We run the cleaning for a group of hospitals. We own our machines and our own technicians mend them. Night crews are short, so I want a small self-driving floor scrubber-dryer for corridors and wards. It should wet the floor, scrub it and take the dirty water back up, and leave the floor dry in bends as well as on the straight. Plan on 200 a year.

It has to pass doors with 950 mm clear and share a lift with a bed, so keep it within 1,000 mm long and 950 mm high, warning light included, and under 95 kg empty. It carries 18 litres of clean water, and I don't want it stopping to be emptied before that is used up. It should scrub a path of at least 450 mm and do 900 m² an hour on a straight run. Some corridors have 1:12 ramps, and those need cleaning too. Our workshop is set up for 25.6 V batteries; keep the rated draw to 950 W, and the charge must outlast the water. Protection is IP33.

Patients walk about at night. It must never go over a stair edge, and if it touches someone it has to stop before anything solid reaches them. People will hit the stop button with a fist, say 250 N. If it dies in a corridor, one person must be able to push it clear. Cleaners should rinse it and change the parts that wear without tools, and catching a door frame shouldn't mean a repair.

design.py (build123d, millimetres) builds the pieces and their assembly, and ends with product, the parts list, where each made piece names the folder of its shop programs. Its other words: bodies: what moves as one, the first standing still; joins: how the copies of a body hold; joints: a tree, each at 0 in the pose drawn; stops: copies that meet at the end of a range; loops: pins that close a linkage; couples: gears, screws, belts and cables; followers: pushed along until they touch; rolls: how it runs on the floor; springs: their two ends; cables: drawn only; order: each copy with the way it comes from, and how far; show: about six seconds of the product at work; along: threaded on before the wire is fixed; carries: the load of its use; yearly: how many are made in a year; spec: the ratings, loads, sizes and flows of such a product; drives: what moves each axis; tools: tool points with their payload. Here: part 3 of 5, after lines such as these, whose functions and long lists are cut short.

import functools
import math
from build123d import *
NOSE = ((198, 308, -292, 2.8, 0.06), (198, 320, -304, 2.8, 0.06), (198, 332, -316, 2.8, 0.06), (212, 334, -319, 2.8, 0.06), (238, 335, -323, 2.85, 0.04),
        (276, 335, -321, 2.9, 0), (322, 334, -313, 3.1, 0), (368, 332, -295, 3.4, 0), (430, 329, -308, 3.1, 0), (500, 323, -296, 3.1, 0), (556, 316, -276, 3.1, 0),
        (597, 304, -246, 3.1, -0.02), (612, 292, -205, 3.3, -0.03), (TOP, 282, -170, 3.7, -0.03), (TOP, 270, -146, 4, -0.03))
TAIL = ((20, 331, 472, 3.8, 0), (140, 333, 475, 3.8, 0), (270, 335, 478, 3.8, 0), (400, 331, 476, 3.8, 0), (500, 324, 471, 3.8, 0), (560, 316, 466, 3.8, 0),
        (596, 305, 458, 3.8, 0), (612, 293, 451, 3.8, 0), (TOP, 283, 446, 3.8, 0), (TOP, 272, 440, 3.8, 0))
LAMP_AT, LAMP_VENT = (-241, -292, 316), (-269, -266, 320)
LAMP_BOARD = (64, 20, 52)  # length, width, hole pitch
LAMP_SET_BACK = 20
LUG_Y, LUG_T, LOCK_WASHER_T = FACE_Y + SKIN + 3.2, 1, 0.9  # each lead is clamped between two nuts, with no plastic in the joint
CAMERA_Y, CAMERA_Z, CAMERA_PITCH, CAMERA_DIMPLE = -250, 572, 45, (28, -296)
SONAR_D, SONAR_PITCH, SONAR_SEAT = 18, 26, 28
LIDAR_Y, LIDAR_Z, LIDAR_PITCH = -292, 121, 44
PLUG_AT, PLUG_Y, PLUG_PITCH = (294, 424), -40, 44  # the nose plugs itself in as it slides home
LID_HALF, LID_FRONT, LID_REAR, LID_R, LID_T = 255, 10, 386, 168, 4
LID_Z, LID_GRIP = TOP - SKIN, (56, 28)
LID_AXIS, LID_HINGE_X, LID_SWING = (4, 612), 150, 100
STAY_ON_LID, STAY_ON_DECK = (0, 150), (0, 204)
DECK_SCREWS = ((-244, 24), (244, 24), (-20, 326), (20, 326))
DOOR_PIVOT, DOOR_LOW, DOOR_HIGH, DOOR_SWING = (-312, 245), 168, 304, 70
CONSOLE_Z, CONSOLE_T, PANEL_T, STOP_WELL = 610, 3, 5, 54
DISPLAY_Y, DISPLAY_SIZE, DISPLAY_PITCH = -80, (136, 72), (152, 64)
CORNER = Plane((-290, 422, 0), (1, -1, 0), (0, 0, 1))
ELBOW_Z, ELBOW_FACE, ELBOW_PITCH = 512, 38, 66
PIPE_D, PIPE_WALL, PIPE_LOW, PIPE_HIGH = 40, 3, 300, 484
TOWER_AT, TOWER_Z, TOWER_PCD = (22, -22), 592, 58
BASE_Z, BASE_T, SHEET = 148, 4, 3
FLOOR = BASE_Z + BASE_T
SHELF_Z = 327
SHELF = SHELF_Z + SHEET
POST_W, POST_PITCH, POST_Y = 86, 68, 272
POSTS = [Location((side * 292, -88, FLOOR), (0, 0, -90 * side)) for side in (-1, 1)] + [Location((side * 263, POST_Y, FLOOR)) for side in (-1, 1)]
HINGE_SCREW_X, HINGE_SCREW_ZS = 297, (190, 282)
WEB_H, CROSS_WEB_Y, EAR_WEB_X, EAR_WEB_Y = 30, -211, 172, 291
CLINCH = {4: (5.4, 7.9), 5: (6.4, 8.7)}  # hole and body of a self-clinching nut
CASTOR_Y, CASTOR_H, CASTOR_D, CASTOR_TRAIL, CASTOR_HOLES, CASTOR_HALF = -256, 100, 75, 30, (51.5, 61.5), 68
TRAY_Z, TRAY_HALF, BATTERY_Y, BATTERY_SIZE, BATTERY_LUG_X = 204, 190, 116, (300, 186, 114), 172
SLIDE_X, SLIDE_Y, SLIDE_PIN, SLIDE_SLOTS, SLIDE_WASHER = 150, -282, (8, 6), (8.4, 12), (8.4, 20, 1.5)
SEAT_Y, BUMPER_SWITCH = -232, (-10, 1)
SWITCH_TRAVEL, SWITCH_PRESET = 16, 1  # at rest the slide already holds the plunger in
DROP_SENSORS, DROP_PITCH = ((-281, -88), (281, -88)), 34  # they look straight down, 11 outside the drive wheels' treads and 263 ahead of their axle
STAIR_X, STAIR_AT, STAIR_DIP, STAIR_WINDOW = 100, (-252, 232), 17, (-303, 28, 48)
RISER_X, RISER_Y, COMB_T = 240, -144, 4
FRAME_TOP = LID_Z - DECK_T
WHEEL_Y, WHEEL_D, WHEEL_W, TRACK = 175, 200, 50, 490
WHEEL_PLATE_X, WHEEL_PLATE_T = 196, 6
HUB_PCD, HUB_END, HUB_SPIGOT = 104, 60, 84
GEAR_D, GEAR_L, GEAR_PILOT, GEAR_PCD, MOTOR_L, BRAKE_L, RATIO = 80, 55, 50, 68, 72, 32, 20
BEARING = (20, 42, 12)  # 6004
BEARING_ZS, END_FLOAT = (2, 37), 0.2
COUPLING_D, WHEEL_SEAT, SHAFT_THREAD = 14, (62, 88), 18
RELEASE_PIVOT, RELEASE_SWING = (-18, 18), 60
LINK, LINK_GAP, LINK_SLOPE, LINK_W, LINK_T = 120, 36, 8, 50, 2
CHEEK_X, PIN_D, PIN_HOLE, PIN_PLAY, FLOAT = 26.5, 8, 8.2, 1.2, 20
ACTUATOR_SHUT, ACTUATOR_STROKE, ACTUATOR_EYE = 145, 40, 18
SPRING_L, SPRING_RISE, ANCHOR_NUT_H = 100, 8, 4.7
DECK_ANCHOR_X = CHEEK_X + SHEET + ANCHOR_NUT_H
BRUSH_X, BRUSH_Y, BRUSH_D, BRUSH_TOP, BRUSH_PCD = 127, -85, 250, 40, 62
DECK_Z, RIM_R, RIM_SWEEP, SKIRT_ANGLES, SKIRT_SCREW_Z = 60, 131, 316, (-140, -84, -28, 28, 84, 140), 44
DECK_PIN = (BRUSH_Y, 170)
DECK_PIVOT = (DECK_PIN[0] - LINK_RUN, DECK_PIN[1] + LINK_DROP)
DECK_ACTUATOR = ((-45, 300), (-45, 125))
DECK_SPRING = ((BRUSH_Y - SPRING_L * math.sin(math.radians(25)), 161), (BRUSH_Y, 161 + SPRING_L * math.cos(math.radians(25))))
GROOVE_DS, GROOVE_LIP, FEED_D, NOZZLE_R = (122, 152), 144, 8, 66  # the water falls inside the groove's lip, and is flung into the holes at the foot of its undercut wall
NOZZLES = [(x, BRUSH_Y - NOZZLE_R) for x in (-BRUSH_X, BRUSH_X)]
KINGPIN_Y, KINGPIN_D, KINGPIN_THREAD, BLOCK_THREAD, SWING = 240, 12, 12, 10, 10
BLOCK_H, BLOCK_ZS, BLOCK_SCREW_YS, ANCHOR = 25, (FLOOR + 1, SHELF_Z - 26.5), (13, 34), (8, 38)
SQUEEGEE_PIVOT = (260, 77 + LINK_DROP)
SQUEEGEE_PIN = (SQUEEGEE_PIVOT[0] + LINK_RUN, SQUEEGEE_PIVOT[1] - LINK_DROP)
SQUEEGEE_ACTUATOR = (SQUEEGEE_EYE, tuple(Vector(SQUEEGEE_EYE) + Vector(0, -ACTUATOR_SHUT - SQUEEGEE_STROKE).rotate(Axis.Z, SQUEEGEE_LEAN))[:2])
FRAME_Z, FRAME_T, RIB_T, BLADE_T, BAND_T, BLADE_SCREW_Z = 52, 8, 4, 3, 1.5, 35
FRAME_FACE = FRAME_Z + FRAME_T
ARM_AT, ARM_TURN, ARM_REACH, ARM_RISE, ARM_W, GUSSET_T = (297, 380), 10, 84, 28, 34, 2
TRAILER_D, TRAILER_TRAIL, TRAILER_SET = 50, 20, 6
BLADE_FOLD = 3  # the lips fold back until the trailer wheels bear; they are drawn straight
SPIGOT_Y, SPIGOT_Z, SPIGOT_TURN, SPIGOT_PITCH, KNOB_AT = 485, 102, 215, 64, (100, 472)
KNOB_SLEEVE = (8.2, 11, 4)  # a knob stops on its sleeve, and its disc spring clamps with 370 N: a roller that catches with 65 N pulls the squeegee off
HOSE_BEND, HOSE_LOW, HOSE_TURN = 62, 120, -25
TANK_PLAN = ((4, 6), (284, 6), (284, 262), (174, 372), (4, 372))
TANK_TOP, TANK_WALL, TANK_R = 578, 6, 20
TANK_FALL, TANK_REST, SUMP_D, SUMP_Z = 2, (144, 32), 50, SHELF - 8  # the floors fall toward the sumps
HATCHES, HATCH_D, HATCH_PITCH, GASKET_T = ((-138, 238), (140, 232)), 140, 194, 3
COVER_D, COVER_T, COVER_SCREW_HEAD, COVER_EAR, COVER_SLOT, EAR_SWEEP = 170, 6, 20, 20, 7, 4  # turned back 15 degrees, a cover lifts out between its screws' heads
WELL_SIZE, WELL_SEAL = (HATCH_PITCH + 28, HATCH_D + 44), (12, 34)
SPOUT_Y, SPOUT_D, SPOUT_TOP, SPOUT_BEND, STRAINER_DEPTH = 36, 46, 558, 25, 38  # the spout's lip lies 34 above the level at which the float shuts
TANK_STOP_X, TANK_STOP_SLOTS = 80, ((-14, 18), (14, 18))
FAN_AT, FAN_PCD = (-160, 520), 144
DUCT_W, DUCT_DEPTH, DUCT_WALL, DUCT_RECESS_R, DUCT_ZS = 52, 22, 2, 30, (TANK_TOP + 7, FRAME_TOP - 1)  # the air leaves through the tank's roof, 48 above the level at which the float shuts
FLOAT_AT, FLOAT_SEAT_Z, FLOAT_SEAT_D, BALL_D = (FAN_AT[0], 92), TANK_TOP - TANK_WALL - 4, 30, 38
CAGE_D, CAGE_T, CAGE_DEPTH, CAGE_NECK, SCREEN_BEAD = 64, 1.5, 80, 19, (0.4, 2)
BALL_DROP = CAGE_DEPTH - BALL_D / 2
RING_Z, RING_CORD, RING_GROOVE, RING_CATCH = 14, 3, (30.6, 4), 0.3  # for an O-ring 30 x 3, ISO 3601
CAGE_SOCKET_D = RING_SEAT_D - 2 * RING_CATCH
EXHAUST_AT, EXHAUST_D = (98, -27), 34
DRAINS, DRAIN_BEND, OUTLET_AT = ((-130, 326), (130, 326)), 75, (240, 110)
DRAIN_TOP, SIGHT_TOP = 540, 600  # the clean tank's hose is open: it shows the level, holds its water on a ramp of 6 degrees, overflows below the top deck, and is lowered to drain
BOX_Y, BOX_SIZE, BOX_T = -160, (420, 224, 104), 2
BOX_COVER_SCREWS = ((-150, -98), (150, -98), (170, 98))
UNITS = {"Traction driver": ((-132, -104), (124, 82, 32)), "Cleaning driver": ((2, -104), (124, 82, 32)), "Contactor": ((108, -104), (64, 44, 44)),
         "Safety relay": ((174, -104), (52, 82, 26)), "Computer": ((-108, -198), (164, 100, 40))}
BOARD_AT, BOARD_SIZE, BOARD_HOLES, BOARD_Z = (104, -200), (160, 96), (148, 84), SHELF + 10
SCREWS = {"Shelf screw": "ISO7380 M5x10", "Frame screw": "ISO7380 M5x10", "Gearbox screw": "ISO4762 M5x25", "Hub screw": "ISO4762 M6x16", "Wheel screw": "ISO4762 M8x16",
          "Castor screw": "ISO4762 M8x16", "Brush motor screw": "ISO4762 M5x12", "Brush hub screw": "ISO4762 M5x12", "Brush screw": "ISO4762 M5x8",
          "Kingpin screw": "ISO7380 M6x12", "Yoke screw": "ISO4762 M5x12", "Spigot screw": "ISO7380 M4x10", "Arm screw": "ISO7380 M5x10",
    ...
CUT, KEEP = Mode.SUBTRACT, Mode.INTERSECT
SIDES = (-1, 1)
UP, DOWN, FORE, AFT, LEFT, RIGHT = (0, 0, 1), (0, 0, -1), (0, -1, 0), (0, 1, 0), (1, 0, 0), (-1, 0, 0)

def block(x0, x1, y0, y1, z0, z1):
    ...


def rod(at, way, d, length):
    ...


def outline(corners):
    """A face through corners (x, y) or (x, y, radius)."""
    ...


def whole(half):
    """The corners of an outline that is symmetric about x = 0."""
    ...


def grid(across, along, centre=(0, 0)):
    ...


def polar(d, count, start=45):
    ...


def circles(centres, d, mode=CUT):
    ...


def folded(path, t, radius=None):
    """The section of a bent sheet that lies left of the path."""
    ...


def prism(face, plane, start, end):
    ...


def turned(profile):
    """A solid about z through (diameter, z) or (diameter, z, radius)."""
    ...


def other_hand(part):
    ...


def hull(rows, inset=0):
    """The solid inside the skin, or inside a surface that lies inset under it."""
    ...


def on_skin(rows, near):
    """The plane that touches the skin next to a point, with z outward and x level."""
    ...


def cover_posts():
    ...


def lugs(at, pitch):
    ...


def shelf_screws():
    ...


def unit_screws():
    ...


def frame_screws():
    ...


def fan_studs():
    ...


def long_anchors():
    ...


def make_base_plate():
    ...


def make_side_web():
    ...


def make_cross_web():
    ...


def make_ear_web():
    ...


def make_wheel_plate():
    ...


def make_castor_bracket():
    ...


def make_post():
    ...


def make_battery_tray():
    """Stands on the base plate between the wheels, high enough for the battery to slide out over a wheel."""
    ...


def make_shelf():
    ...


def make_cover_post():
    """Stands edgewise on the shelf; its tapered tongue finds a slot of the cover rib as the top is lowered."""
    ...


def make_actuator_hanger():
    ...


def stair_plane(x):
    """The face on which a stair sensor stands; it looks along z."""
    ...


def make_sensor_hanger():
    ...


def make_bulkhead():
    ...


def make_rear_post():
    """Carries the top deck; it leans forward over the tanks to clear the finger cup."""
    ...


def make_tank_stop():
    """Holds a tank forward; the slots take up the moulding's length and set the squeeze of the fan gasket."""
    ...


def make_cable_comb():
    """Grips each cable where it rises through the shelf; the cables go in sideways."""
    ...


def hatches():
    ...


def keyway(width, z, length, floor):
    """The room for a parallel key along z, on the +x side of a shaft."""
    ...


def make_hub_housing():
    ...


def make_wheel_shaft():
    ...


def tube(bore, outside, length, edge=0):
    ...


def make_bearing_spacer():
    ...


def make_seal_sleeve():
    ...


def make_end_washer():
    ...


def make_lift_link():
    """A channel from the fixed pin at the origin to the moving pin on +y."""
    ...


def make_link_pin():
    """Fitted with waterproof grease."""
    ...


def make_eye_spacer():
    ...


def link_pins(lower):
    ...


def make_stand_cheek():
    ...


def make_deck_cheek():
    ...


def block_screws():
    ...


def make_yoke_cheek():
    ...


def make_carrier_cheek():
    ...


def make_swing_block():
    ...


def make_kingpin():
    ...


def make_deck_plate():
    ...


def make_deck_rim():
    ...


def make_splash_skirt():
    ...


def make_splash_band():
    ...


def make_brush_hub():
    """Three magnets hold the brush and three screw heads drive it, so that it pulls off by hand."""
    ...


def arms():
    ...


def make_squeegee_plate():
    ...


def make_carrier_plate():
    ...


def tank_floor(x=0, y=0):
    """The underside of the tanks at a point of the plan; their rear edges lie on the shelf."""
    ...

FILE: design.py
def make_float_cage():
    """Guides the ball up to its seat. The O-ring on its neck snaps into the duct's spigot, in sight and reach of the hatch, and it pulls straight down for rinsing."""
    (root, width), (catch, bead), neck = RING_GROOVE, SCREEN_BEAD, CAGE_SOCKET_D - 0.4
    bore, guide, rim, foot, notch = root - 2 * DUCT_WALL, BALL_D / 2 + 0.3, CAGE_D / 2, 1 - CAGE_DEPTH, -bead - 0.1
    groove = [(d, RING_Z + side * width / 2) for d, side in ((neck, -1), (root, -1), (root, 1), (neck, 1))]
    rib = outline(((guide, 0), (guide, foot), (rim - 3, foot), (rim, foot + 10), (rim, notch - catch), (rim - catch, notch), (rim - catch, 0)))  # the screen's bead snaps into its notch
    with BuildPart() as cage:
        add(turned(((FLOAT_SEAT_D, 0), (CAGE_D + 1, 0), (CAGE_D + 1, CAGE_T), (neck, CAGE_T), *groove, (neck, CAGE_NECK - 1), (neck - 2, CAGE_NECK), (bore, CAGE_NECK), (bore, 8), (FLOAT_SEAT_D, 3))))
        with PolarLocations(0, 3):
            add(prism(rib, Plane.YZ, -1, 1))  # narrow ribs guide the ball, and air and dirt pass between them
        with BuildSketch(Plane.XY.offset(foot)):
            Circle(rim - 5)
            Circle(guide + 1, mode=CUT)
        extrude(amount=3)
    return cage.part


@functools.cache
def make_drain_clip():
    x, y = DRAINS[0][0], DRAINS[0][1] + 2 * DRAIN_BEND
    with BuildPart() as clip:
        with BuildSketch(Plane.XY.offset(DRAIN_TOP - 70)):
            with Locations((x, y)):
                Circle(19)
                with Locations((0, -32)):
                    Rectangle(26, 36)
                Circle(16, mode=CUT)
                Rectangle(29, 30, align=(Align.CENTER, Align.MIN), mode=CUT)
        extrude(amount=28)
        add(hull(TAIL), mode=CUT)
    return clip.part


def make_sight_clip():
    return other_hand(make_drain_clip())


# Electronics

def make_electronics_box():
    (length, width, height), t = BOX_SIZE, BOX_T
    x, y = length / 2, width / 2
    with BuildPart() as box:
        with BuildSketch(Plane.YZ):
            add(folded(((22 - y, height), (-y, height), (-y, 0), (y, 0), (y, height), (y - 22, height)), t))
        extrude(amount=x - 3 * t, both=True)
        with BuildSketch(Plane.XZ):
            add(folded(((-x, 44), (-x, 0), (x, 0), (x, 44)), t))  # the harness enters over the low ends
        extrude(amount=y - 3 * t, both=True)
        with BuildSketch():
            with Locations((0, -BOX_Y)):
                circles(unit_screws(), 4.5, Mode.ADD)
                circles(grid(*BOARD_HOLES, BOARD_AT), 4.2, Mode.ADD)  # clinch standoffs
        extrude(amount=t, mode=CUT)
        with BuildSketch(Plane.XY.offset(height)):
            circles(BOX_COVER_SCREWS, 5.4, Mode.ADD)  # clinch nuts
        extrude(amount=-t, mode=CUT)
    return box.part


def make_box_cover():
    with BuildPart() as cover:
        with BuildSketch():
            RectangleRounded(*BOX_SIZE[:2], 8)
            circles(BOX_COVER_SCREWS, 4.5)
        extrude(amount=BOX_T)
    return cover.part


def circuit_board(length, width, holes):
    with BuildPart() as board:
        with BuildSketch():
            Rectangle(length, width)
            circles(holes, 3.2)
        extrude(amount=1.6)
    return board.part


def make_controller_board():
    return circuit_board(*BOARD_SIZE, grid(*BOARD_HOLES))


def make_lamp_board():
    return circuit_board(*LAMP_BOARD[:2], lugs((0, 0), LAMP_BOARD[2]))


# Standard parts

PITCHES = {3: 0.5, 4: 0.7, 5: 0.8, 6: 1, 8: 1.25}
TIGHT = 0.08  # oversize of push-in parts


def socket_screw(profile, key, top):
    with BuildPart() as screw:
        add(turned(profile))
        with BuildSketch(Plane.XY.offset(top)):
            RegularPolygon(key / 2, 6, major_radius=False)
        extrude(amount=-0.55 * key, mode=CUT)
    return screw.part


@functools.cache
def make_screw(name):
    """A screw by its standard's name; it bears on z = 0."""
    standard, size = name.split()
    d, length = (float(number) for number in size.lstrip("M").split("x"))
    shank = ((0, -length), (d, -length))
    if standard == "ISO4762":
        head, key = {3: (5.5, 2.5), 4: (7, 3), 5: (8.5, 4), 6: (10, 5), 8: (13, 6)}[d]
        return socket_screw((*shank, (d, 0), (head, 0), (head, d), (0, d)), key, d)
    if standard == "ISO7380":
        head, key = {4: (7.6, 2.5), 5: (9.5, 3), 6: (10.5, 4)}[d]
        return socket_screw((*shank, (d, 0), (head, 0), (head, 0.1 * d), (0.85 * head, 0.28 * d), (1.3 * key, 0.55 * d), (0, 0.55 * d)), key, 0.55 * d)
    if standard == "ISO10642":
        return socket_screw((*shank, (d, -0.62 * d), (2.24 * d, 0), (0, 0)), d / 2 + 0.5, 0)
    return socket_screw(((0, -length), (0.2 * d, -length), (d, 0.8 * d - length), (d, 0), (1.9 * d, 0), (1.9 * d, 0.48 * d), (1.3 * d, 0.83 * d), (0, 0.83 * d)), 0.7 * d, 0.83 * d)


def make_shoulder_screw(d, length, reach):
    thread, head, height = {6: (5, 10, 4.5), 8: (6, 13, 5.5)}[d]
    return socket_screw(((0, -reach), (thread, -reach), (thread, 0), (d, 0), (d, length), (head, length), (head, length + height), (0, length + height)), d / 2, length + height)


def make_nut(d, across, height):
    with BuildPart() as nut:
        with BuildSketch():
            RegularPolygon(across / 2, 6, major_radius=False)
            Circle(d / 2, mode=CUT)
        extrude(amount=height)
    return nut.part


def unit(solids, hollows=()):
    """The outside of a bought part."""
    with BuildPart() as part:
        add(list(solids))
        if hollows:
            add(list(hollows), mode=CUT)
    return part.part


def make_insert(d, length):
    return unit([turned(((d, 0), (d + 1, 0), (d + 1, -length), (d, -length)))])


def make_clinch_nut(d):
    shank, body = CLINCH[d]
    return unit([turned(((d, -0.9), (shank, -0.9), (shank, 0), (body, 0), (body, 2), (d, 2)))])


def make_stay_eye():
    return unit([tube(4.3, 9, 1), block(-1.2, 1.2, 3, 12, 0, 1), rod((0, 5, 1.6), AFT, 3, 7)])


def make_e_clip():
    return unit([tube(6, 12, 0.7)], [block(0, 7, -2.6, 2.6, 0, 1)])


def make_flanged_bush(bore, flange, length):
    return unit([turned(((bore + 0.05, 1), (flange, 1), (flange, 0), (bore + 2 + TIGHT, 0), (bore + 2 + TIGHT, 1 - length), (bore + 0.05, 1 - length)))])


def make_grommet(bore, hole, wall):
    return unit([turned(((bore, 2), (hole + 6, 2, 1), (hole + 6, 0), (hole, 0), (hole, -wall), (hole + 3, -wall), (hole, -wall - 2), (bore, -wall - 2)))])


def make_exhaust_grommet():
    bore, hole, lip = EXHAUST_D, EXHAUST_D + 3, EXHAUST_D + 5.6
    return unit([turned(((bore, 1), (lip, 1), (lip, 0), (hole, 0), (hole, -SHEET), (lip, -SHEET), (hole, -SHEET - 2), (bore, -SHEET - 2)))])


def make_extension_spring():
    """Along x, with its eyes round two 6 mm anchors SPRING_L apart."""
    eyes = [Solid.make_torus(6.2, 0.8, Plane((x, 0, 0))) for x in (2.4, SPRING_L - 2.4)]
    return unit([Plane.YZ.offset(10) * tube(10.8, 14, SPRING_L - 20), *eyes, *(block(x - 1.6, x + 1.6, -6.2, 6.2, -0.6, 0.6) for x in (9.8, SPRING_L - 9.8))])


def make_star_knob(stud, d=40):
    """DIN 6336, with a stud of that length or, without, a threaded bush."""
    size, collar, height = {32: (6, 12, 20), 40: (8, 15, 26)}[d]
    with BuildPart() as knob:
        add(turned(((0, 0), (collar, 0), (collar + 2, height / 2), (d, height / 2 + 1, 2), (d, height, 4), (0, height))))
        with BuildSketch():
            circles(polar(1.15 * d, 7), 0.3 * d, Mode.ADD)
        extrude(amount=height, mode=CUT)
        add(rod((0, 0, 0), DOWN, size, stud) if stud else rod((0, 0, 0), UP, size, 2 * size), mode=Mode.ADD if stud else CUT)
    return knob.part


def make_disc_spring():
    """DIN 2093 C 22.5, as the star knob presses it."""
    top = KNOB_SLEEVE[2] - SHEET
    return unit([turned(((11.2, top - 0.6), (22.5, 0), (22.5, 0.6), (11.2, top)))])


def make_thumb_screw(length):
    """DIN 653 M4."""
    return unit([turned(((0, -length), (4, -length), (4, 0), (15, 0), (16, 0.5), (16, 3), (15, 3.5), (0, 3.5)))])


def make_ring_terminal():
    return unit([tube(4.3, 9.5, LUG_T), block(-2.5, 2.5, 3, 10, 0, LUG_T), rod((0, 8, 3), AFT, 6.4, 13)])


def make_wing_screw(length):
    wings = prism(outline(whole(((5, 2), (16, 10, 3), (13, 18, 3), (3, 8)))), Plane.XZ, -1.3, 1.3)
    return unit([turned(((0, -length), (6, -length), (6, 0), (13, 0), (10, 8), (0, 8))), wings])


def make_cover_screw():
    d = COVER_SCREW_HEAD
    return unit([turned(((0, -25), (6, -25), (6, 0), (d - 2, 0), (d, 4), (d, 16, 1.5), (0, 16)))], [rod((x, y, 5), UP, 3, 12) for x, y in polar(d + 1, 12)])


def make_rivet_nut():
    return unit([turned(((7.2, GASKET_T), (13, GASKET_T), (13, 0), (9 + TIGHT, 0), (9 + TIGHT, -22), (0, -22), (0, -20), (6, -20), (6, -9), (7.2, -9)))])


# Drives; a gearmotor's face lies on z = 0 and the motor below it

def make_gearbox():
    return unit([turned(((32, 3), (GEAR_PILOT - 0.04, 3), (GEAR_PILOT - 0.04, 0), (GEAR_D, 0, 1), (GEAR_D, -GEAR_L, 1), (10.2, -GEAR_L), (10.2, -48), (60, -48), (60, -30), (32, -30)))],
                [rod((x, y, 0), DOWN, 5, 12) for x, y in polar(GEAR_PCD, 4)])


def make_wheel_output():
    """The planet carrier, with its keyed hollow shaft."""
    return unit([turned(((COUPLING_D, 2), (31.9, 2), (31.9, -30.2), (58, -30.2), (58, -47.8), (10.2, -47.8), (10.2, -34), (0, -34), (0, -30), (COUPLING_D, -30)))], [block(0, COUPLING_D / 2 + 2.3, -2.5, 2.5, -30, 2)])


def make_brush_output():
    """The planet carrier, with its keyed shaft."""
    return unit([turned(((0, 16), (5, 16), (5, 30), (COUPLING_D - 0.02, 30), (COUPLING_D - 0.02, 5), (31.9, 5), (31.9, -30.2), (58, -30.2), (58, -47.8), (10.2, -47.8), (10.2, -34), (0, -34)))],
                [keyway(5, 18, 20, COUPLING_D / 2 - 3)])


def make_motor_stator():
    end = -GEAR_L - MOTOR_L
    return unit([turned(((10.1, -GEAR_L), (GEAR_D - 2, -GEAR_L), (GEAR_D - 2, end, 3), (10.1, end), (10.1, end + 12), (41, end + 12), (41, -GEAR_L - 12), (10.1, -GEAR_L - 12)))])


def make_motor_rotor(tail):
    end = -GEAR_L - MOTOR_L
    return unit([turned(((0, -35), (10, -35), (10, -GEAR_L - 12.2), (40, -GEAR_L - 12.2), (40, end + 12.2), (10, end + 12.2), (10, end - tail), (0, end - tail)))])


def make_wheel_brake():
    """Its hand release takes a Bowden cable at either lug."""
    return unit([tube(10.2, 72, BRAKE_L, 1), *(rod((side * 34, 0, BRAKE_L / 2), (side, 0, 0), 9, 7) for side in SIDES)])


def make_release_base():
    y, z = RELEASE_PIVOT
    housing = block(-11, 11, y - 18, y + 24, 2, z + 10) - block(-4.2, 4.2, y - 12, y + 24, z - 5, z + 10) - rod((-4.2, y, z), LEFT, 20, 8.4)
    stop = Pos(0, y, z) * Rot(RELEASE_SWING, 0, 0) * block(-11, 11, 0, 16, 5, 12) - rod((-4.2, y, z), LEFT, 20, 8.4)
    return footed([housing, stop, rod((-11, y, z), LEFT, 6, 22)], HINGE_SCREW_ZS[1] - HINGE_SCREW_ZS[0], 22, 90)


def make_release_lever():
    y, z = RELEASE_PIVOT
    return unit([rod((-4, y, z), LEFT, 18, 8), block(-4, 4, y, y + 50, z - 5, z + 5), rod((0, y + 44, z + 2), AFT, 14, 44)], [rod((-4, y, z), LEFT, 6.1, 8)])


def make_wheel_encoder():
    return unit([turned(((0, 0), (50, 0, 3), (50, 20), (10.2, 20), (10.2, 4), (0, 4)))])


def make_wheel_centre():
    inner, (seat, end), rim = TRACK / 2 - WHEEL_W / 2 - WHEEL_PLATE_X, WHEEL_SEAT, WHEEL_D - 28
    return unit([turned(((BEARING[0], seat), (rim - 10, seat, 5), (rim - 10, inner), (rim, inner), (rim, inner + WHEEL_W), (rim - 14, inner + WHEEL_W), (rim - 22, seat + 6), (46, seat + 8, 6), (42, end), (BEARING[0], end)))],
                [block(0, BEARING[0] / 2 + 2.8, -3, 3, seat, end), *(rod((x, y, seat - 1), UP, 30, 14) for x, y in polar(HUB_PCD, 4))])


def make_wheel_tread():
    inner = TRACK / 2 - WHEEL_W / 2 - WHEEL_PLATE_X
    return unit([turned(((WHEEL_D - 28, inner), (WHEEL_D, inner, 6), (WHEEL_D, inner + WHEEL_W, 6), (WHEEL_D - 28, inner + WHEEL_W)))])


def make_disc_brush():
    inner, outer = GROOVE_DS
    tufts = [Solid.make_cone(d / 2, d / 2 - 3, 26, Plane((x, y, 0))) for ring, count, d in ((BRUSH_D - 24, 26, 24), (172, 18, 24), (120, 12, 24)) for x, y in polar(ring, count)]
    back = turned(((30, 30), (84, 30), (90, 25), (BRUSH_D - 4, 25), (BRUSH_D - 4, 33, 2), (164, 36), (outer, BRUSH_TOP), (GROOVE_LIP, BRUSH_TOP), (outer, 32), (outer, 30), (inner, 30),
                   (90, BRUSH_TOP), (80, BRUSH_TOP), (80, BRUSH_TOP - 2), (30, BRUSH_TOP - 2)))
    return unit([back, *tufts], [rod((x, y, 24), UP, d, depth) for d, depth, holes in ((9, 20, polar(BRUSH_PCD, 3, 60)), (FEED_D, 7, polar(outer - FEED_D + 1, 12, 0))) for x, y in holes])


def make_brush_ring():
    return unit([tube(30, 80, 2)], [rod((x, y, 0), UP, 9, 2) for x, y in polar(BRUSH_PCD, 3, 60)])


def make_actuator_case():
    """The rear eye's pin lies along x through the origin, and the rod points to -z."""
    with BuildPart() as case:
        with BuildSketch(Plane.XY.offset(-13)):
            with Locations((0, 16)):
                SlotCenterToCenter(32, 34, rotation=90)
        extrude(amount=-26)
        add([rod((-ACTUATOR_EYE / 2, 0, 0), LEFT, 18, ACTUATOR_EYE), block(-ACTUATOR_EYE / 2, ACTUATOR_EYE / 2, -9, 9, -14, 0), rod((0, 0, -39), DOWN, 26, ACTUATOR_SHUT - 53), rod((0, 32, -39), DOWN, 30, 56)])
        add([rod((-20, 0, 0), LEFT, PIN_D + 0.1, 40), rod((0, 0, -39), DOWN, ACTUATOR_EYE + 0.2, ACTUATOR_SHUT)], mode=CUT)
    return case.part


def make_actuator_rod():
    return unit([rod((0, 0, -9), UP, ACTUATOR_EYE, ACTUATOR_SHUT - 30)], [rod((-20, 0, 0), LEFT, PIN_D + 0.1, 40)])


def make_castor_plate():
    return unit([prism(outline(whole(((33.5, -38.5, 6), (33.5, 38.5, 6)))), Plane.XY, -2.5, 0), turned(((0, -1), (40, -1), (46, -7), (10, -7), (10, -14.2), (16, -14.2), (16, -17), (0, -17)))],
                [rod((x, y, 0), DOWN, 8.4, 3) for x, y in grid(*CASTOR_HOLES)])


def make_trailer_stem():
    return unit([turned(((0, 22), (8, 22), (8, 0), (20, 0), (30, -7), (10, -7), (10, -14.2), (16, -14.2), (16, -17), (0, -17)))])


def make_castor_fork(d, width, height, trail):
    half, axle = width / 2 + 3, d / 2 - height
    side = outline(((-0.3 * d, -11), (0.34 * d, -11), (trail + 12, axle - 11, 8), (trail - 10, axle - 11, 8)))
    fork = prism(side, Plane.YZ, -half - 2.5, half + 2.5) - block(-half, half, -d, d, -14, -height)
    return unit([fork, rod((0, 0, -7), DOWN, 0.62 * d, 5), rod((-half - 6, trail, axle), LEFT, 8, 2 * half + 12)], [rod((0, 0, 0), DOWN, 10.2, 15)])


def make_castor_wheel(d, width):
    w, hub = width / 2, width / 2 + 2.8
    return unit([turned(((8.2, -hub), (18, -hub), (18, -4), (d - 20, -4), (d - 16, -w), (d, -w, 4), (d, w, 4), (d - 16, w), (d - 20, 4), (18, 4), (18, hub), (8.2, hub)))])


def make_hinge_fixed():
    """A friction hinge about x: this leaf lies on the bulkhead."""
    return unit([block(-20, 20, -4, -1, -27, -4.5), *(solid for x in (-20, 10) for solid in (rod((x, 0, 0), LEFT, 8, 10), block(x, x + 10, -4, -1, -5, 0))), rod((-20, 0, 0), LEFT, 4, 40),
                 Rot(LID_SWING, 0, 0) * (block(-20, 20, 2.4, 5.2, 1, 7) + block(-20, 20, 2.4, 9, 1 + LID_T, 7) - rod((-10, 0, 0), LEFT, 8, 20))],
                [rod((x, 0, z), FORE, 4.5, 5) for x, z in lugs((0, -20), 24)])


def make_hinge_moving():
    return unit([block(-20, 20, 6, 26, -3, 1), block(-9.9, 9.9, 0, 7, -3, 1), rod((-9.9, 0, 0), LEFT, 7.8, 19.8)], [rod((-20, 0, 0), LEFT, 4, 40), *(rod((x, y, 1), DOWN, 4, 4) for x, y in lugs((0, 18), 24))])


# Water and air

def make_suction_hose():
    """From its cuff on the upright pipe at the origin down to its bend toward +x."""
    knee, cuff, top = HOSE_LOW + HOSE_BEND, 272, 334
    ribs = [point for z in range(knee, cuff - 4, 7) for point in ((38, z), (43, z + 2), (43, z + 4), (38, z + 6))]
    straight = turned(((32, knee), *ribs, (38, cuff), (46, cuff), (48, 314), (45, 316), (45, top), (PIPE_D - 2, top), (PIPE_D - 2, PIPE_LOW), (32, PIPE_LOW)))
    centre = Axis((HOSE_BEND, 0, knee), FORE)
    bend = Solid.revolve(Plane.XY.offset(knee) * Face(Wire.make_circle(19), [Wire.make_circle(16)]), 90, centre)
    rib = turned(((36, knee - 2.5), (43, knee - 1), (43, knee + 1), (36, knee + 2.5)))
    return unit([straight, bend, *(rib.rotate(centre, angle) for angle in range(5, 90, 8))])


def make_drain_hose(top):
    knee, ring = 284, Face(Wire.make_circle(16), [Wire.make_circle(12.5)])
    bend = Solid.revolve(Plane.XY.offset(knee) * ring, 180, Axis((0, DRAIN_BEND, knee), LEFT))
    return unit([prism(ring, Plane.XY, knee, SUMP_Z - 6), bend, prism(Pos(0, 2 * DRAIN_BEND) * ring, Plane.XY, knee, top)])


def make_drain_spigot():
    return unit([turned(((19, TANK_WALL), (25, TANK_WALL), (25, 0), (42, 0), (42, -5), (26, -5), (26, -30), (24, -34), (19, -34)))])


def make_drain_plug():
    return unit([turned(((0, -20), (24, -20), (26, -16), (26, 0), (38, 0), (38, 12, 4), (0, 12)))])


def make_hose_clamp(d):
    return unit([tube(d, d + 1.6, 9), block(d / 2 + 0.2, d / 2 + 8, -9, 9, 0, 9)])


def make_water_filter():
    """The filter's head; its valve shuts as the bowl is screwed off."""
    head = turned(((0, TANK_WALL), (16, TANK_WALL), (16, 0), (40, 0), (40, -28), (30, -28), (30, -36), (26, -36), (26, -28), (0, -28)))
    return unit([head, block(-6, 6, -32, -16, -24, -10), rod((0, -26, -24), DOWN, 10, 12)], [rod((0, 0, TANK_WALL), DOWN, 8, 40), rod((0, -26, -15), DOWN, 4, 30), rod((0, -28, -17), AFT, 4, 19), rod((0, -11, -15), DOWN, 4, 20)])


def make_filter_bowl():
    return unit([turned(((0, -72), (32, -72, 8), (36, -28), (30, -28), (30, -38), (27, -69, 6), (0, -69)))])


def make_inlet_spout():
    """Stands on the origin, with its socket toward +y."""
    ring = Face(Wire.make_circle(SPOUT_D / 2), [Wire.make_circle(PIPE_D / 2 - PIPE_WALL)])
    bend = Solid.revolve(Plane.XY.offset(SPOUT_BEND) * ring, 90, Axis((0, SPOUT_BEND, SPOUT_BEND), LEFT))
    return unit([prism(ring, Plane.XY, SPOUT_BEND, SPOUT_TOP - ELBOW_Z), bend, rod((0, SPOUT_BEND, 0), AFT, SPOUT_D, 24) - rod((0, SPOUT_BEND, 0), AFT, PIPE_D - 1, 24)])


def make_float_screen():
    """A basket that carries the ball and keeps lint and foam out of the fan"""
    (catch, bead), floor, rows = SCREEN_BEAD, -CAGE_DEPTH, 6
    mouth, pitch = CAGE_D - 2 * catch, (CAGE_DEPTH - 4) / rows
    basket = turned(((0, floor - 0.5), (CAGE_D + 1, floor - 0.5), (CAGE_D + 1, 0), (mouth, 0), (mouth, -bead), (CAGE_D, -bead - catch), (CAGE_D, floor), (0, floor)))
    mesh = [Rot(0, 0, angle) * block(-3.6, 3.6, -CAGE_D, CAGE_D, floor + 2 + k * pitch, floor + 1.2 + (k + 1) * pitch) for k in range(rows) for angle in range(0, 180, 15)]
    return unit([basket], [*mesh, *(rod((x, y, floor), DOWN, 16, 1) for x, y in polar(BALL_D, 6))])


def make_well_seal():
    """Shuts a hatch off from the inside of the robot, so that what is spilt there runs back into the tank."""
    width, height = WELL_SEAL
    with BuildPart() as seal:
        with BuildSketch():
            SlotOverall(*(size + 2 * width for size in WELL_SIZE))
            SlotOverall(*WELL_SIZE, mode=CUT)
        extrude(amount=-height)
    return seal.part

def footed(solids, pitch, width, turn=0):
    """A unit on a 4 mm foot with two holes for M4."""
    foot = block(-pitch / 2 - 5, pitch / 2 + 5, -width / 2, width / 2, 0, 4)
    return unit([foot.rotate(Axis.Z, turn), *solids], [rod((x, y, 0), UP, 4.5, 4) for x, y in polar(pitch, 2, turn)])


def make_water_pump():
    return footed([rod((0, -50, 23), AFT, 36, 62), block(-22, 22, 10, 50, 2, 46), block(-12, 12, -24, 10, 2, 10), rod((0, 36, 46), UP, 10, 8), rod((0, 19, 46), UP, 10, 8)], 56, 48)


def make_water_valve():
    return footed([block(-14, 14, -12, 12, 2, 24), rod((0, 0, 24), UP, 24, 30), rod((0, 12, 14), AFT, 10, 8), *(rod((-14, y, 17), RIGHT, 9, 3) for y in (-6, 6))], 44, 24)


def make_nozzle():
    """A push-in elbow, M6 to 6 mm tube."""
    return unit([rod((0, 0, -6), UP, 6, 6), rod((0, 0, 0), UP, 12, 20), rod((0, 0, 13), LEFT, 11, 18)], [rod((0, 0, -6), UP, 3, 20), rod((0, 0, 13), LEFT, 4, 18)])


def make_vacuum_fan():
    """Its lugs stand on rubber mounts over z = 0, with a gasket under the inlet; the exhaust points to +x."""
    ears = [Rot(0, 0, 45 + 90 * k) * block(55, FAN_PCD / 2 + 8, -9, 9, 12, 15) for k in range(4)]
    case = turned(((40, 5.6), (74, 5.6), (74, 11), (128, 12, 5), (128, 62, 8), (84, 66), (84, 124, 6), (0, 124), (0, 118), (10.2, 118), (10.2, 59), (122, 59), (122, 17), (40, 15)))
    return unit([case, *ears, rod((61.2, 0, 38), LEFT, 36, 21.8)], [rod((50, 0, 38), LEFT, 30, 40), *(rod((x, y, 10), UP, 5.5, 6) for x, y in polar(FAN_PCD, 4))])


def make_fan_impeller():
    vanes = [Rot(0, 0, 40 * k) * block(18, 52, 11, 12.5, 22, 40) for k in range(9)]
    return unit([Pos(0, 0, 21) * tube(40, 112, 1.5), rod((0, 0, 39.5), UP, 112, 1.5), rod((0, 0, 36), UP, 10, 81.8), rod((0, 0, 40), UP, 18, 18.8), *vanes])


def make_fan_mount():
    return unit([rod((0, 0, 0), UP, 14, 12), rod((0, 0, -5), UP, 5, 27)])


def make_silencer():
    return unit([turned(((36 - TIGHT, 0), (40, 0), (40, 17), (56, 26), (56, 70, 6), (30, 70), (30, 84), (26, 84), (26, 17), (36 - TIGHT, 17)))])


def make_level_switch():
    return unit([turned(((0, 10), (26, 10), (26, 2), (16, 2), (16, -10), (10, -10), (10, -26), (17, -26), (17, -64, 4), (0, -64)))])


# Electrics

def make_battery():
    length, width, height = BATTERY_SIZE
    with BuildPart() as pack:
        with BuildSketch():
            RectangleRounded(length, width, 8)
        extrude(amount=height)
        with BuildSketch():
            RectangleRounded(2 * BATTERY_LUG_X + 22, 40, 6)
            circles(lugs((0, 0), 2 * BATTERY_LUG_X), 7)
        extrude(amount=8)
        add(block(-length / 2 - 16, -length / 2, -86, -34, 78, 98))  # two-pole plug and data socket
    return pack.part


def make_main_switch():
    return footed([block(-26, 26, -26, 26, 2, 34), rod((0, 0, 34), UP, 40, 4), block(-22, 22, -5, 5, 38, 50)], 66, 52)


def make_main_fuse():
    return footed([block(-30, 30, -13, 13, 2, 26)], 72, 26)


def plug_key(play):
    return outline(whole(((5 + play, -13 - play), (5 + play, 10 + play), (2 + play, 13 + play))))


def make_nose_plug():
    return footed([block(-9, 9, -16, 16, 2, 14), prism(plug_key(0), Plane.XY, 14, 24)], PLUG_PITCH, 18, 90)


def make_nose_socket():
    mouth = Solid.make_loft([Pos(0, 0, z) * plug_key(play).outer_wire() for z, play in ((19, 0.2), (22, 2))])
    return footed([block(-9, 9, -16, 16, 2, 22) - prism(plug_key(0.2), Plane.XY, 12, 22) - mouth], PLUG_PITCH, 18, 90)


def make_box_unit(name):
    length, width, height = UNITS[name][1]
    fins = [block(x - 1, x + 1, -width / 2, 8 - width / 2, 6, height) for x in range(20 - length // 2, length // 2 - 18, 8)]
    return footed([block(11 - length / 2, length / 2 - 11, -width / 2, width / 2, 2, height).cut(*fins)], length - 10, width)


def make_lidar():
    return unit([prism(outline(whole(((30, -30, 8), (30, 30, 8)))), Plane.XY, 0, 52), turned(((0, 52), (56, 52), (48, 86, 4), (0, 86)))], [rod((x, y, 0), UP, 3, 7) for x, y in lugs((0, 0), LIDAR_PITCH)])


def make_depth_camera():
    with BuildPart() as camera:
        with BuildSketch():
            SlotOverall(90, 25)
        extrude(amount=25)
        with BuildSketch(Plane.XY.offset(25)):
            SlotOverall(85, 20)
        extrude(amount=-2, mode=CUT)
        add([rod((x, y, 0), UP, 3, 6) for x, y in lugs((0, 0), CAMERA_PITCH)], mode=CUT)
    return camera.part


def make_camera_glass():
    with BuildPart() as glass:
        with BuildSketch(Plane.XY.offset(23)):
            SlotOverall(85, 20)
        extrude(amount=1.5)
        add([rod((x, 0, 24), UP, d, 1) for x, d in ((-30, 9), (-16, 8), (8, 11), (30, 8))], mode=CUT)
    return glass.part


def make_sonar():
    return unit([turned(((0, 0.8), (14, 0.8), (14, -6), (17, -6), (17, -18), (0, -18)))])


def make_sonar_sleeve():
    return unit([turned(((14, 0.8), (15, 1.6), (23, 1.6, 0.8), (23, 0), (SONAR_D + 0.6, 0), (SONAR_D + 0.6, -3.4), (SONAR_D + 1.6, -3.4), (SONAR_D - 0.4, -6), (14, -6)))])


def make_drop_sensor():
    return footed([block(-11, 11, -9, 26, 0, 16), *(rod((x, 0, 16), UP, 8, 2) for x in (-5, 5))], DROP_PITCH, 14)


def make_bumper_switch():
    return unit([block(-10, 10, -8, SWITCH_TRAVEL - 4, 0, 6.4)], [*(rod((x, y, 0), UP, 2.4, 7) for x, y in lugs((0, 0), 9.5)), rod((0, -8, 3.2), AFT, 4.1, 2), rod((0, -7, 3.2), AFT, 5, 1.5 + SWITCH_TRAVEL)])


def make_switch_plunger():
    return unit([rod((0, -7, 3.2), FORE, 4, SWITCH_TRAVEL + 1), rod((0, -7, 3.2), AFT, 4.9, 1.5)])


def make_display():
    with BuildPart() as display:
        with BuildSketch():
            RectangleRounded(DISPLAY_PITCH[0] + 10, DISPLAY_SIZE[1] + 10, 3)
            circles(grid(*DISPLAY_PITCH), 3.4)
        extrude(amount=-2)
        with BuildSketch(Plane.XY.offset(-14)):
            RectangleRounded(DISPLAY_SIZE[0] - 1, DISPLAY_SIZE[1] - 1, 4)
        extrude(amount=15)
    return display.part


def panel_switch(d, collar, rise, depth):
    return unit([turned(((0, rise), (collar, rise, 0.8), (collar, 0), (d, 0), (d, -16), (d - 2, -16), (d - 2, -depth), (0, -depth)))])


def make_stop_head():
    return unit([turned(((0, 13), (20, 13), (20, 18), (42, 18, 1), (42, 30, 6), (0, 32)))])


def make_key_switch():
    return unit([panel_switch(22, 30, 9, 46), prism(outline(whole(((12, 8), (12, 22, 4)))), Plane.XZ, -3, 3)])


def make_tower_foot():
    """The foot and folding knuckle of a 50 mm signal tower."""
    return unit([turned(((0, 0), (70, 0), (70, 6, 2), (24, 12, 10), (21, 42), (0, 42))), Plane.YZ * Pos(0, 58) * turned(((0, -15), (4, -15), (4, -17.5), (9, -17.5, 1), (9, -15), (14, -15), (14, -17), (42, -17, 4), (42, 17, 4), (0, 17))),
                 rod((0, 0, 74), UP, 22, 14)], [solid for x, y in polar(TOWER_PCD, 3, -120) for solid in (rod((x, y, 0), UP, 4, 6), rod((x, y, 5), UP, 8, 8))])


def make_tower_tier(height, top=1, seams=(), vents=()):
    """The vents let the buzzer's sound out."""
    grooves = [point for z in seams for point in ((50, z - 0.6), (48.6, z), (50, z + 0.6))]
    return unit([turned(((0, 0), (50, 0), *grooves, (50, height, top), (0, height)))], [Rot(0, 0, angle) * block(-2.5, 2.5, -26, -21, z - 2, z + 2) for z in vents for angle in (-15, 0, 15)])


# Places

def at(point, way=UP, x=None):
    return Plane(point, x_dir=x or (AFT if abs(Vector(way).X) == 1 else LEFT), z_dir=way).location


def on(z, points, way=UP):
    return [at((x, y, z), way) for x, y in points]


def facing(y, points, way):
    return [at((x, y, z), way) for x, z in points]


def outward(x, points):
    return [at((side * x, y, z), (side, 0, 0)) for side in SIDES for y, z in points]


def along_blade(blade, angles, step, way):
    centre, radius, _ = blade
    return [Pos(0, centre) * Rot(0, 0, angle) * at((0, radius + step, BLADE_SCREW_Z), way) for angle in angles]


def actuator_turn(pins):
    return Rot(math.degrees(math.atan2(pins[1][0] - pins[0][0], pins[0][1] - pins[1][1])), 0, 0)


WHEELS = outward(WHEEL_PLATE_X, [(WHEEL_Y, WHEEL_D / 2)])
GEARS = [wheel * Pos(0, 0, -WHEEL_PLATE_T) for wheel in WHEELS]
BRUSHES = on(DECK_Z + SHEET, lugs((0, BRUSH_Y), 2 * BRUSH_X), DOWN)
RIMS = [Pos(side * BRUSH_X, BRUSH_Y) * Rot(0, 0, -90 * side) for side in SIDES]
CHEEKS = [at((x, 0, 0), LEFT) for x in (-CHEEK_X - SHEET, CHEEK_X)]
LINKS = [Pos(0, y, z) * Rot(-LINK_SLOPE, 0, 0) for y, z in link_pins(DECK_PIVOT) + link_pins(SQUEEGEE_PIVOT)]
PINS = [*link_pins(DECK_PIVOT), *link_pins(DECK_PIN), *DECK_ACTUATOR, *link_pins(SQUEEGEE_PIVOT), *link_pins(SQUEEGEE_PIN), *SQUEEGEE_ACTUATOR]
TRAILERS = [Pos((arm * Pos(0, ARM_REACH, ARM_RISE - TRAILER_SET)).position) for arm in arms()]
TRAILER_H = FRAME_FACE + ARM_RISE - TRAILER_SET - BLADE_FOLD
CASTOR = Pos(0, CASTOR_Y, CASTOR_H)
ANCHOR_Y, ANCHOR_Z = KINGPIN_Y + ANCHOR[1], BLOCK_ZS[0] + BLOCK_H
SEATS = on(FLOOR, lugs((0, SEAT_Y), 2 * SLIDE_X))
STAIRS = [stair_plane(side * STAIR_X).location for side in SIDES]
SLIDE_SCREWS = on(FLOOR, lugs((0, SLIDE_Y), 2 * SLIDE_X), DOWN)
DOOR_SCREWS = [at((-side * DOOR_PIVOT[0], DOOR_PIVOT[1], z), way) for side in SIDES for z, way in ((DOOR_LOW, DOWN), (DOOR_HIGH, UP))]
FAN = at((FAN_AT[0], -SHEET, FAN_AT[1]), FORE)
TOWER = Pos(CORNER.from_local_coords((*TOWER_AT, TOWER_Z)))
HOSE = Pos(CORNER.origin) * Rot(0, 0, HOSE_TURN)
LAMPS = [on_skin(NOSE, (side * LAMP_AT[0], *LAMP_AT[1:])).location * Pos(0, -4, -LAMP_SET_BACK - 1.6) for side in (1, -1)]
BALL_AT = (*FLOAT_AT, FLOAT_SEAT_Z - BALL_DROP)
CONSOLE = CONSOLE_Z + CONSOLE_T
PANEL_Z = CONSOLE + PANEL_T
SILENCER = FAN * at((66, 0, 38), LEFT)
CAGE = Pos(*FLOAT_AT, FLOAT_SEAT_Z)
STRAINER_TURN = math.degrees(math.asin(CORNER.to_local_coords(Vector(HATCHES[0])).Y / SPOUT_Y))  # brings the spout onto the inlet pipe's axis
STRAINER = hatches()[0] * Rot(0, 0, STRAINER_TURN)
FILTER = tank_floor(*OUTLET_AT).location
SPIGOT_WAY = Vector(LEFT).rotate(Axis.Z, SPIGOT_TURN)
CUFF, CUFF_L = at(Vector(0, SPIGOT_Y, SPIGOT_Z) + SPIGOT_WAY * 26, SPIGOT_WAY, UP), 40
STAY_EYES = [at((*STAY_ON_LID, LID_Z), DOWN), at((*STAY_ON_DECK, FRAME_TOP), DOWN)]
NOSE_PLUGS = [at((side * PLUG_AT[0], PLUG_Y, PLUG_AT[1]), AFT, RIGHT) for side in SIDES]
HINGE_SCREWS = [(side * HINGE_SCREW_X, z) for side in SIDES for z in HINGE_SCREW_ZS]
RELEASE_SCREWS = [(HINGE_SCREW_X - POST_PITCH, z) for z in HINGE_SCREW_ZS]
RELEASE = at((RELEASE_SCREWS[0][0], POST_Y, sum(HINGE_SCREW_ZS) / 2), FORE)  # behind the left door; it frees both wheels without power

if __name__ == "__main__":
    def many(places, piece):
        return [place * piece for place in places]

    def screws(name, places):
        return many(places, make_screw(SCREWS[name]))

    assembly = Compound(children=[
        Pos(0, 0, BASE_Z) * make_base_plate(),  # Base plate-1
        *many([at((x, WHEEL_Y, WHEEL_D / 2), LEFT) for x in (-WHEEL_PLATE_X, WHEEL_PLATE_X - WHEEL_PLATE_T)], make_wheel_plate()),  # Wheel plate
        *many([at((x, 0, BASE_Z), LEFT) for x in (-WHEEL_PLATE_X, WHEEL_PLATE_X - SHEET)], make_side_web()),  # Side web
        at((0, CROSS_WEB_Y, BASE_Z), FORE) * make_cross_web(),  # Cross web-1
        *many(facing(EAR_WEB_Y, lugs((0, BASE_Z), 2 * EAR_WEB_X), FORE), make_ear_web()),  # Ear web
        CASTOR * make_castor_bracket(),  # Castor bracket-1
        *many(POSTS, make_post()),  # Post
        Pos(0, BATTERY_Y, FLOOR) * make_battery_tray(),  # Battery tray-1
        *many(on(TRAY_Z - SHEET, lugs((0, BATTERY_Y), 2 * BATTERY_LUG_X), DOWN), make_nut(6, 10, 5.2)),  # Tray nut
        *many(CHEEKS, make_stand_cheek()),  # Stand cheek
        Pos(0, 0, SHELF_Z) * make_shelf(),  # Shelf-1
        Pos(0, DECK_ACTUATOR[0][0], SHELF_Z) * make_actuator_hanger(),  # Actuator hanger-1
        *many([Pos(side * STAIR_X, 0) for side in SIDES], make_sensor_hanger()),  # Sensor hanger
        *many([Pos(0, 0, SHELF) * post for post in cover_posts()], make_cover_post()),  # Cover post
        *screws("Shelf screw", on(SHELF, shelf_screws())),  # Shelf screw
        Location() * make_bulkhead(),  # Bulkhead-1
        Location() * make_rear_post(),  # Rear post-1
        *many(on(SHELF, lugs((0, TANK_PLAN[-1][1]), 2 * TANK_STOP_X)), make_tank_stop()),  # Tank stop
        *screws("Frame screw", on(SHELF + SHEET, frame_screws())),  # Frame screw
        *many(on(SHELF_Z - SHEET, shelf_screws(), DOWN) + on(SHELF_Z, frame_screws(), DOWN) + facing(0, fan_studs(), AFT) + on(FRAME_TOP - SHEET, DECK_SCREWS, DOWN), make_clinch_nut(5)),  # Frame nut
        *many([at((0, 0, SHELF + COMB_T), DOWN, RIGHT), Pos(0, 0, SHELF)], make_cable_comb()),  # Cable comb

        *many(WHEELS, make_hub_housing()),  # Hub housing
        *many(WHEELS, make_wheel_shaft()),  # Wheel shaft
        *many([wheel * Pos(0, 0, z) for wheel in WHEELS for z in BEARING_ZS], tube(BEARING[0], 27, BEARING[2])),  # Bearing inner ring
        *many([wheel * Pos(0, 0, z) for wheel in WHEELS for z in BEARING_ZS], tube(27.2, *BEARING[1:])),  # Bearing outer ring
        *many([wheel * Pos(0, 0, BEARING_ZS[0] + BEARING[2]) for wheel in WHEELS], make_bearing_spacer()),  # Bearing spacer
        *many([wheel * Pos(0, 0, BEARING_ZS[1] + BEARING[2]) for wheel in WHEELS], make_seal_sleeve()),  # Seal sleeve
        *many([wheel * Pos(0, 0, HUB_END - 8) for wheel in WHEELS], tube(25, BEARING[1], 7, 0.5)),  # Shaft seal
        *many([wheel * Pos(0, 0, -21) for wheel in WHEELS] + [brush * Pos(0, 0, 18) for brush in BRUSHES], keyway(5, 0, 20, COUPLING_D / 2 - 3)),  # Gearbox key
        *many([wheel * Pos(0, 0, WHEEL_SEAT[1] - 14) for wheel in WHEELS], keyway(6, 0, 20, BEARING[0] / 2 - 3.5)),  # Wheel key
        *many(GEARS, make_gearbox()),  # Traction gearbox
        *many(GEARS, make_wheel_output()),  # Traction output
        *many(GEARS, make_motor_stator()),  # Traction stator
        *many(GEARS, make_motor_rotor(BRAKE_L + 15)),  # Traction rotor
        *many([gear * Pos(0, 0, -GEAR_L - MOTOR_L - BRAKE_L) for gear in GEARS], make_wheel_brake()),  # Traction brake
        *many([gear * Pos(0, 0, -GEAR_L - MOTOR_L - BRAKE_L - 20) for gear in GEARS], make_wheel_encoder()),  # Traction encoder
        *screws("Gearbox screw", [wheel * Pos(x, y, 10) for wheel in WHEELS for x, y in polar(GEAR_PCD, 4)]),  # Gearbox screw
        *screws("Hub screw", [wheel * Pos(x, y, 10) for wheel in WHEELS for x, y in polar(HUB_PCD, 4)]),  # Hub screw
        *many(WHEELS, make_wheel_centre()),  # Wheel centre
        *many(WHEELS, make_wheel_tread()),  # Wheel tread
        *many([wheel * Pos(0, 0, WHEEL_SEAT[1]) for wheel in WHEELS], make_end_washer()),  # End washer
        *screws("Wheel screw", [wheel * Pos(0, 0, WHEEL_SEAT[1] + SHEET) for wheel in WHEELS]),  # Wheel screw
        RELEASE * make_release_base(),  # Release base-1
        RELEASE * make_release_lever(),  # Release lever-1
        *screws("Release screw", facing(POST_Y + SHEET, RELEASE_SCREWS, AFT)),  # Release screw
        *many(facing(POST_Y - 4, RELEASE_SCREWS, FORE), make_nut(4, 7, 5)),  # Release nut
        CASTOR * make_castor_plate(),  # Castor plate-1
        CASTOR * make_castor_fork(CASTOR_D, 25, CASTOR_H, CASTOR_TRAIL),  # Castor fork-1
        at((0, CASTOR_Y + CASTOR_TRAIL, CASTOR_D / 2), LEFT) * make_castor_wheel(CASTOR_D, 25),  # Castor wheel-1
        *screws("Castor screw", on(CASTOR_H - 2.5, grid(*CASTOR_HOLES, (0, CASTOR_Y)), DOWN)),  # Castor screw
        *many(on(CASTOR_H + BASE_T, grid(*CASTOR_HOLES, (0, CASTOR_Y))), make_nut(8, 13, 9.2)),  # Castor nut

        *many(LINKS, make_lift_link()),  # Lift link
        *many([link * end for link in LINKS for end in outward(LINK_W / 2, [(0, 0), (LINK, 0)])], make_flanged_bush(PIN_D, 15, 5.5)),  # Link bush
        *many([at((-CHEEK_X - SHEET, y, z), LEFT) for y, z in PINS], make_link_pin()),  # Link pin
        *many([at((CHEEK_X + SHEET + PIN_PLAY + 0.05, y, z), LEFT, FORE) for y, z in PINS], make_e_clip()),  # Pin clip
        *many([Pos(0, *pins[0]) * actuator_turn(pins) for pins in (DECK_ACTUATOR, SQUEEGEE_ACTUATOR)], make_actuator_case()),  # Actuator case
        *many([Pos(0, *pins[1]) * actuator_turn(pins) for pins in (DECK_ACTUATOR, SQUEEGEE_ACTUATOR)], make_actuator_rod()),  # Actuator rod
        *many([place for pin in DECK_ACTUATOR + SQUEEGEE_ACTUATOR for place in outward(ACTUATOR_EYE / 2 + 0.2, [pin])], make_eye_spacer()),  # Eye spacer
        *many(outward(CHEEK_X + SHEET, DECK_SPRING[:1]) + outward(CHEEK_X + SHEET, DECK_SPRING[1:]), make_nut(5, 8, ANCHOR_NUT_H)),  # Anchor nut
        *many(outward(DECK_ANCHOR_X, DECK_SPRING[:1]) + outward(DECK_ANCHOR_X, DECK_SPRING[1:]) + on(ANCHOR_Z, lugs((0, ANCHOR_Y), 2 * ANCHOR[0])), make_shoulder_screw(6, 10, 7)),  # Spring anchor
        *many(on(FLOOR, long_anchors()), make_shoulder_screw(8, 35, 11)),  # Long anchor
        *many(on(BASE_Z, long_anchors(), DOWN), make_nut(6, 10, 7)),  # Long anchor nut
        *many([at((side * (DECK_ANCHOR_X + SPRING_RISE), *DECK_SPRING[0]), LEFT, Vector(0, *DECK_SPRING[1]) - Vector(0, *DECK_SPRING[0])) for side in SIDES], make_extension_spring()),  # Deck spring
        *many([at((side * ANCHOR[0], ANCHOR_Y, ANCHOR_Z + SPRING_RISE), UP, (side, 0, 0)) for side in SIDES], make_extension_spring()),  # Centring spring

        Pos(0, BRUSH_Y, DECK_Z) * make_deck_plate(),  # Deck plate-1
        *many(CHEEKS, make_deck_cheek()),  # Deck cheek
        *many(RIMS, make_deck_rim()),  # Deck rim
        *many(RIMS, make_splash_skirt()),  # Splash skirt
        *many(RIMS, make_splash_band()),  # Splash band
        *many([rim * Rot(0, 0, angle) * at((0, RIM_R + 5, SKIRT_SCREW_Z), AFT) for rim in RIMS for angle in SKIRT_ANGLES], make_thumb_screw(10)),  # Splash screw
        *many([rim * Rot(0, 0, angle) * at((0, RIM_R - 0.06, SKIRT_SCREW_Z), FORE) for rim in RIMS for angle in SKIRT_ANGLES], make_nut(4, 7, 3.2)),  # Splash nut
        *many(BRUSHES, make_gearbox()),  # Brush gearbox
        *many(BRUSHES, make_brush_output()),  # Brush output
        *many(BRUSHES, make_motor_stator()),  # Brush stator
        *many(BRUSHES, make_motor_rotor(-1)),  # Brush rotor
        *screws("Brush motor screw", [brush * Pos(x, y, SHEET) for brush in BRUSHES for x, y in polar(GEAR_PCD, 4)]),  # Brush motor screw
        *many(on(BRUSH_TOP, lugs((0, BRUSH_Y), 2 * BRUSH_X)), make_brush_hub()),  # Brush hub
        *many([brush * Pos(0, 0, 31) for brush in BRUSHES], tube(5.3, 20, 1.5)),  # Hub washer
        *screws("Brush hub screw", [brush * Pos(0, 0, 32.5) for brush in BRUSHES]),  # Brush hub screw
        *many(on(0, lugs((0, BRUSH_Y), 2 * BRUSH_X)), make_disc_brush()),  # Disc brush
        *many(on(BRUSH_TOP - 2, lugs((0, BRUSH_Y), 2 * BRUSH_X)), make_brush_ring()),  # Brush ring
        *many(on(BRUSH_TOP, [(side * BRUSH_X + x, BRUSH_Y + y) for side in SIDES for x, y in polar(BRUSH_PCD, 3, 0)]), unit([rod((0, 0, 0), UP, 10, 3)])),  # Brush magnet
        *screws("Brush screw", on(BRUSH_TOP, [(side * BRUSH_X + x, BRUSH_Y + y) for side in SIDES for x, y in polar(BRUSH_PCD, 3, 60)], DOWN)),  # Brush screw
        *many([at((x, y, DECK_Z + SHEET), UP, (-x, 0, 0)) for x, y in NOZZLES], make_nozzle()),  # Nozzle
        *many(on(DECK_Z, NOZZLES, DOWN), make_nut(6, 10, 3)),  # Nozzle nut

        Pos(0, KINGPIN_Y, FLOOR) * make_kingpin(),  # Kingpin-1
        *screws("Kingpin screw", [at((0, KINGPIN_Y, BASE_Z), DOWN), at((0, KINGPIN_Y, SHELF))]),  # Kingpin screw
        *many([Pos(0, KINGPIN_Y, z) for z in BLOCK_ZS], make_swing_block()),  # Swing block
        *many([at((0, KINGPIN_Y, BLOCK_ZS[0]), DOWN), at((0, KINGPIN_Y, BLOCK_ZS[1] + BLOCK_H))], make_flanged_bush(KINGPIN_D, 20, 15)),  # Kingpin bush
        *many(CHEEKS, make_yoke_cheek()),  # Yoke cheek
        *screws("Yoke screw", outward(CHEEK_X + SHEET, block_screws())),  # Yoke screw
        Pos(0, 0, FRAME_FACE) * make_carrier_plate(),  # Carrier plate-1
        *many(CHEEKS, make_carrier_cheek()),  # Carrier cheek
        Pos(0, 0, FRAME_Z) * make_squeegee_plate(),  # Squeegee plate-1
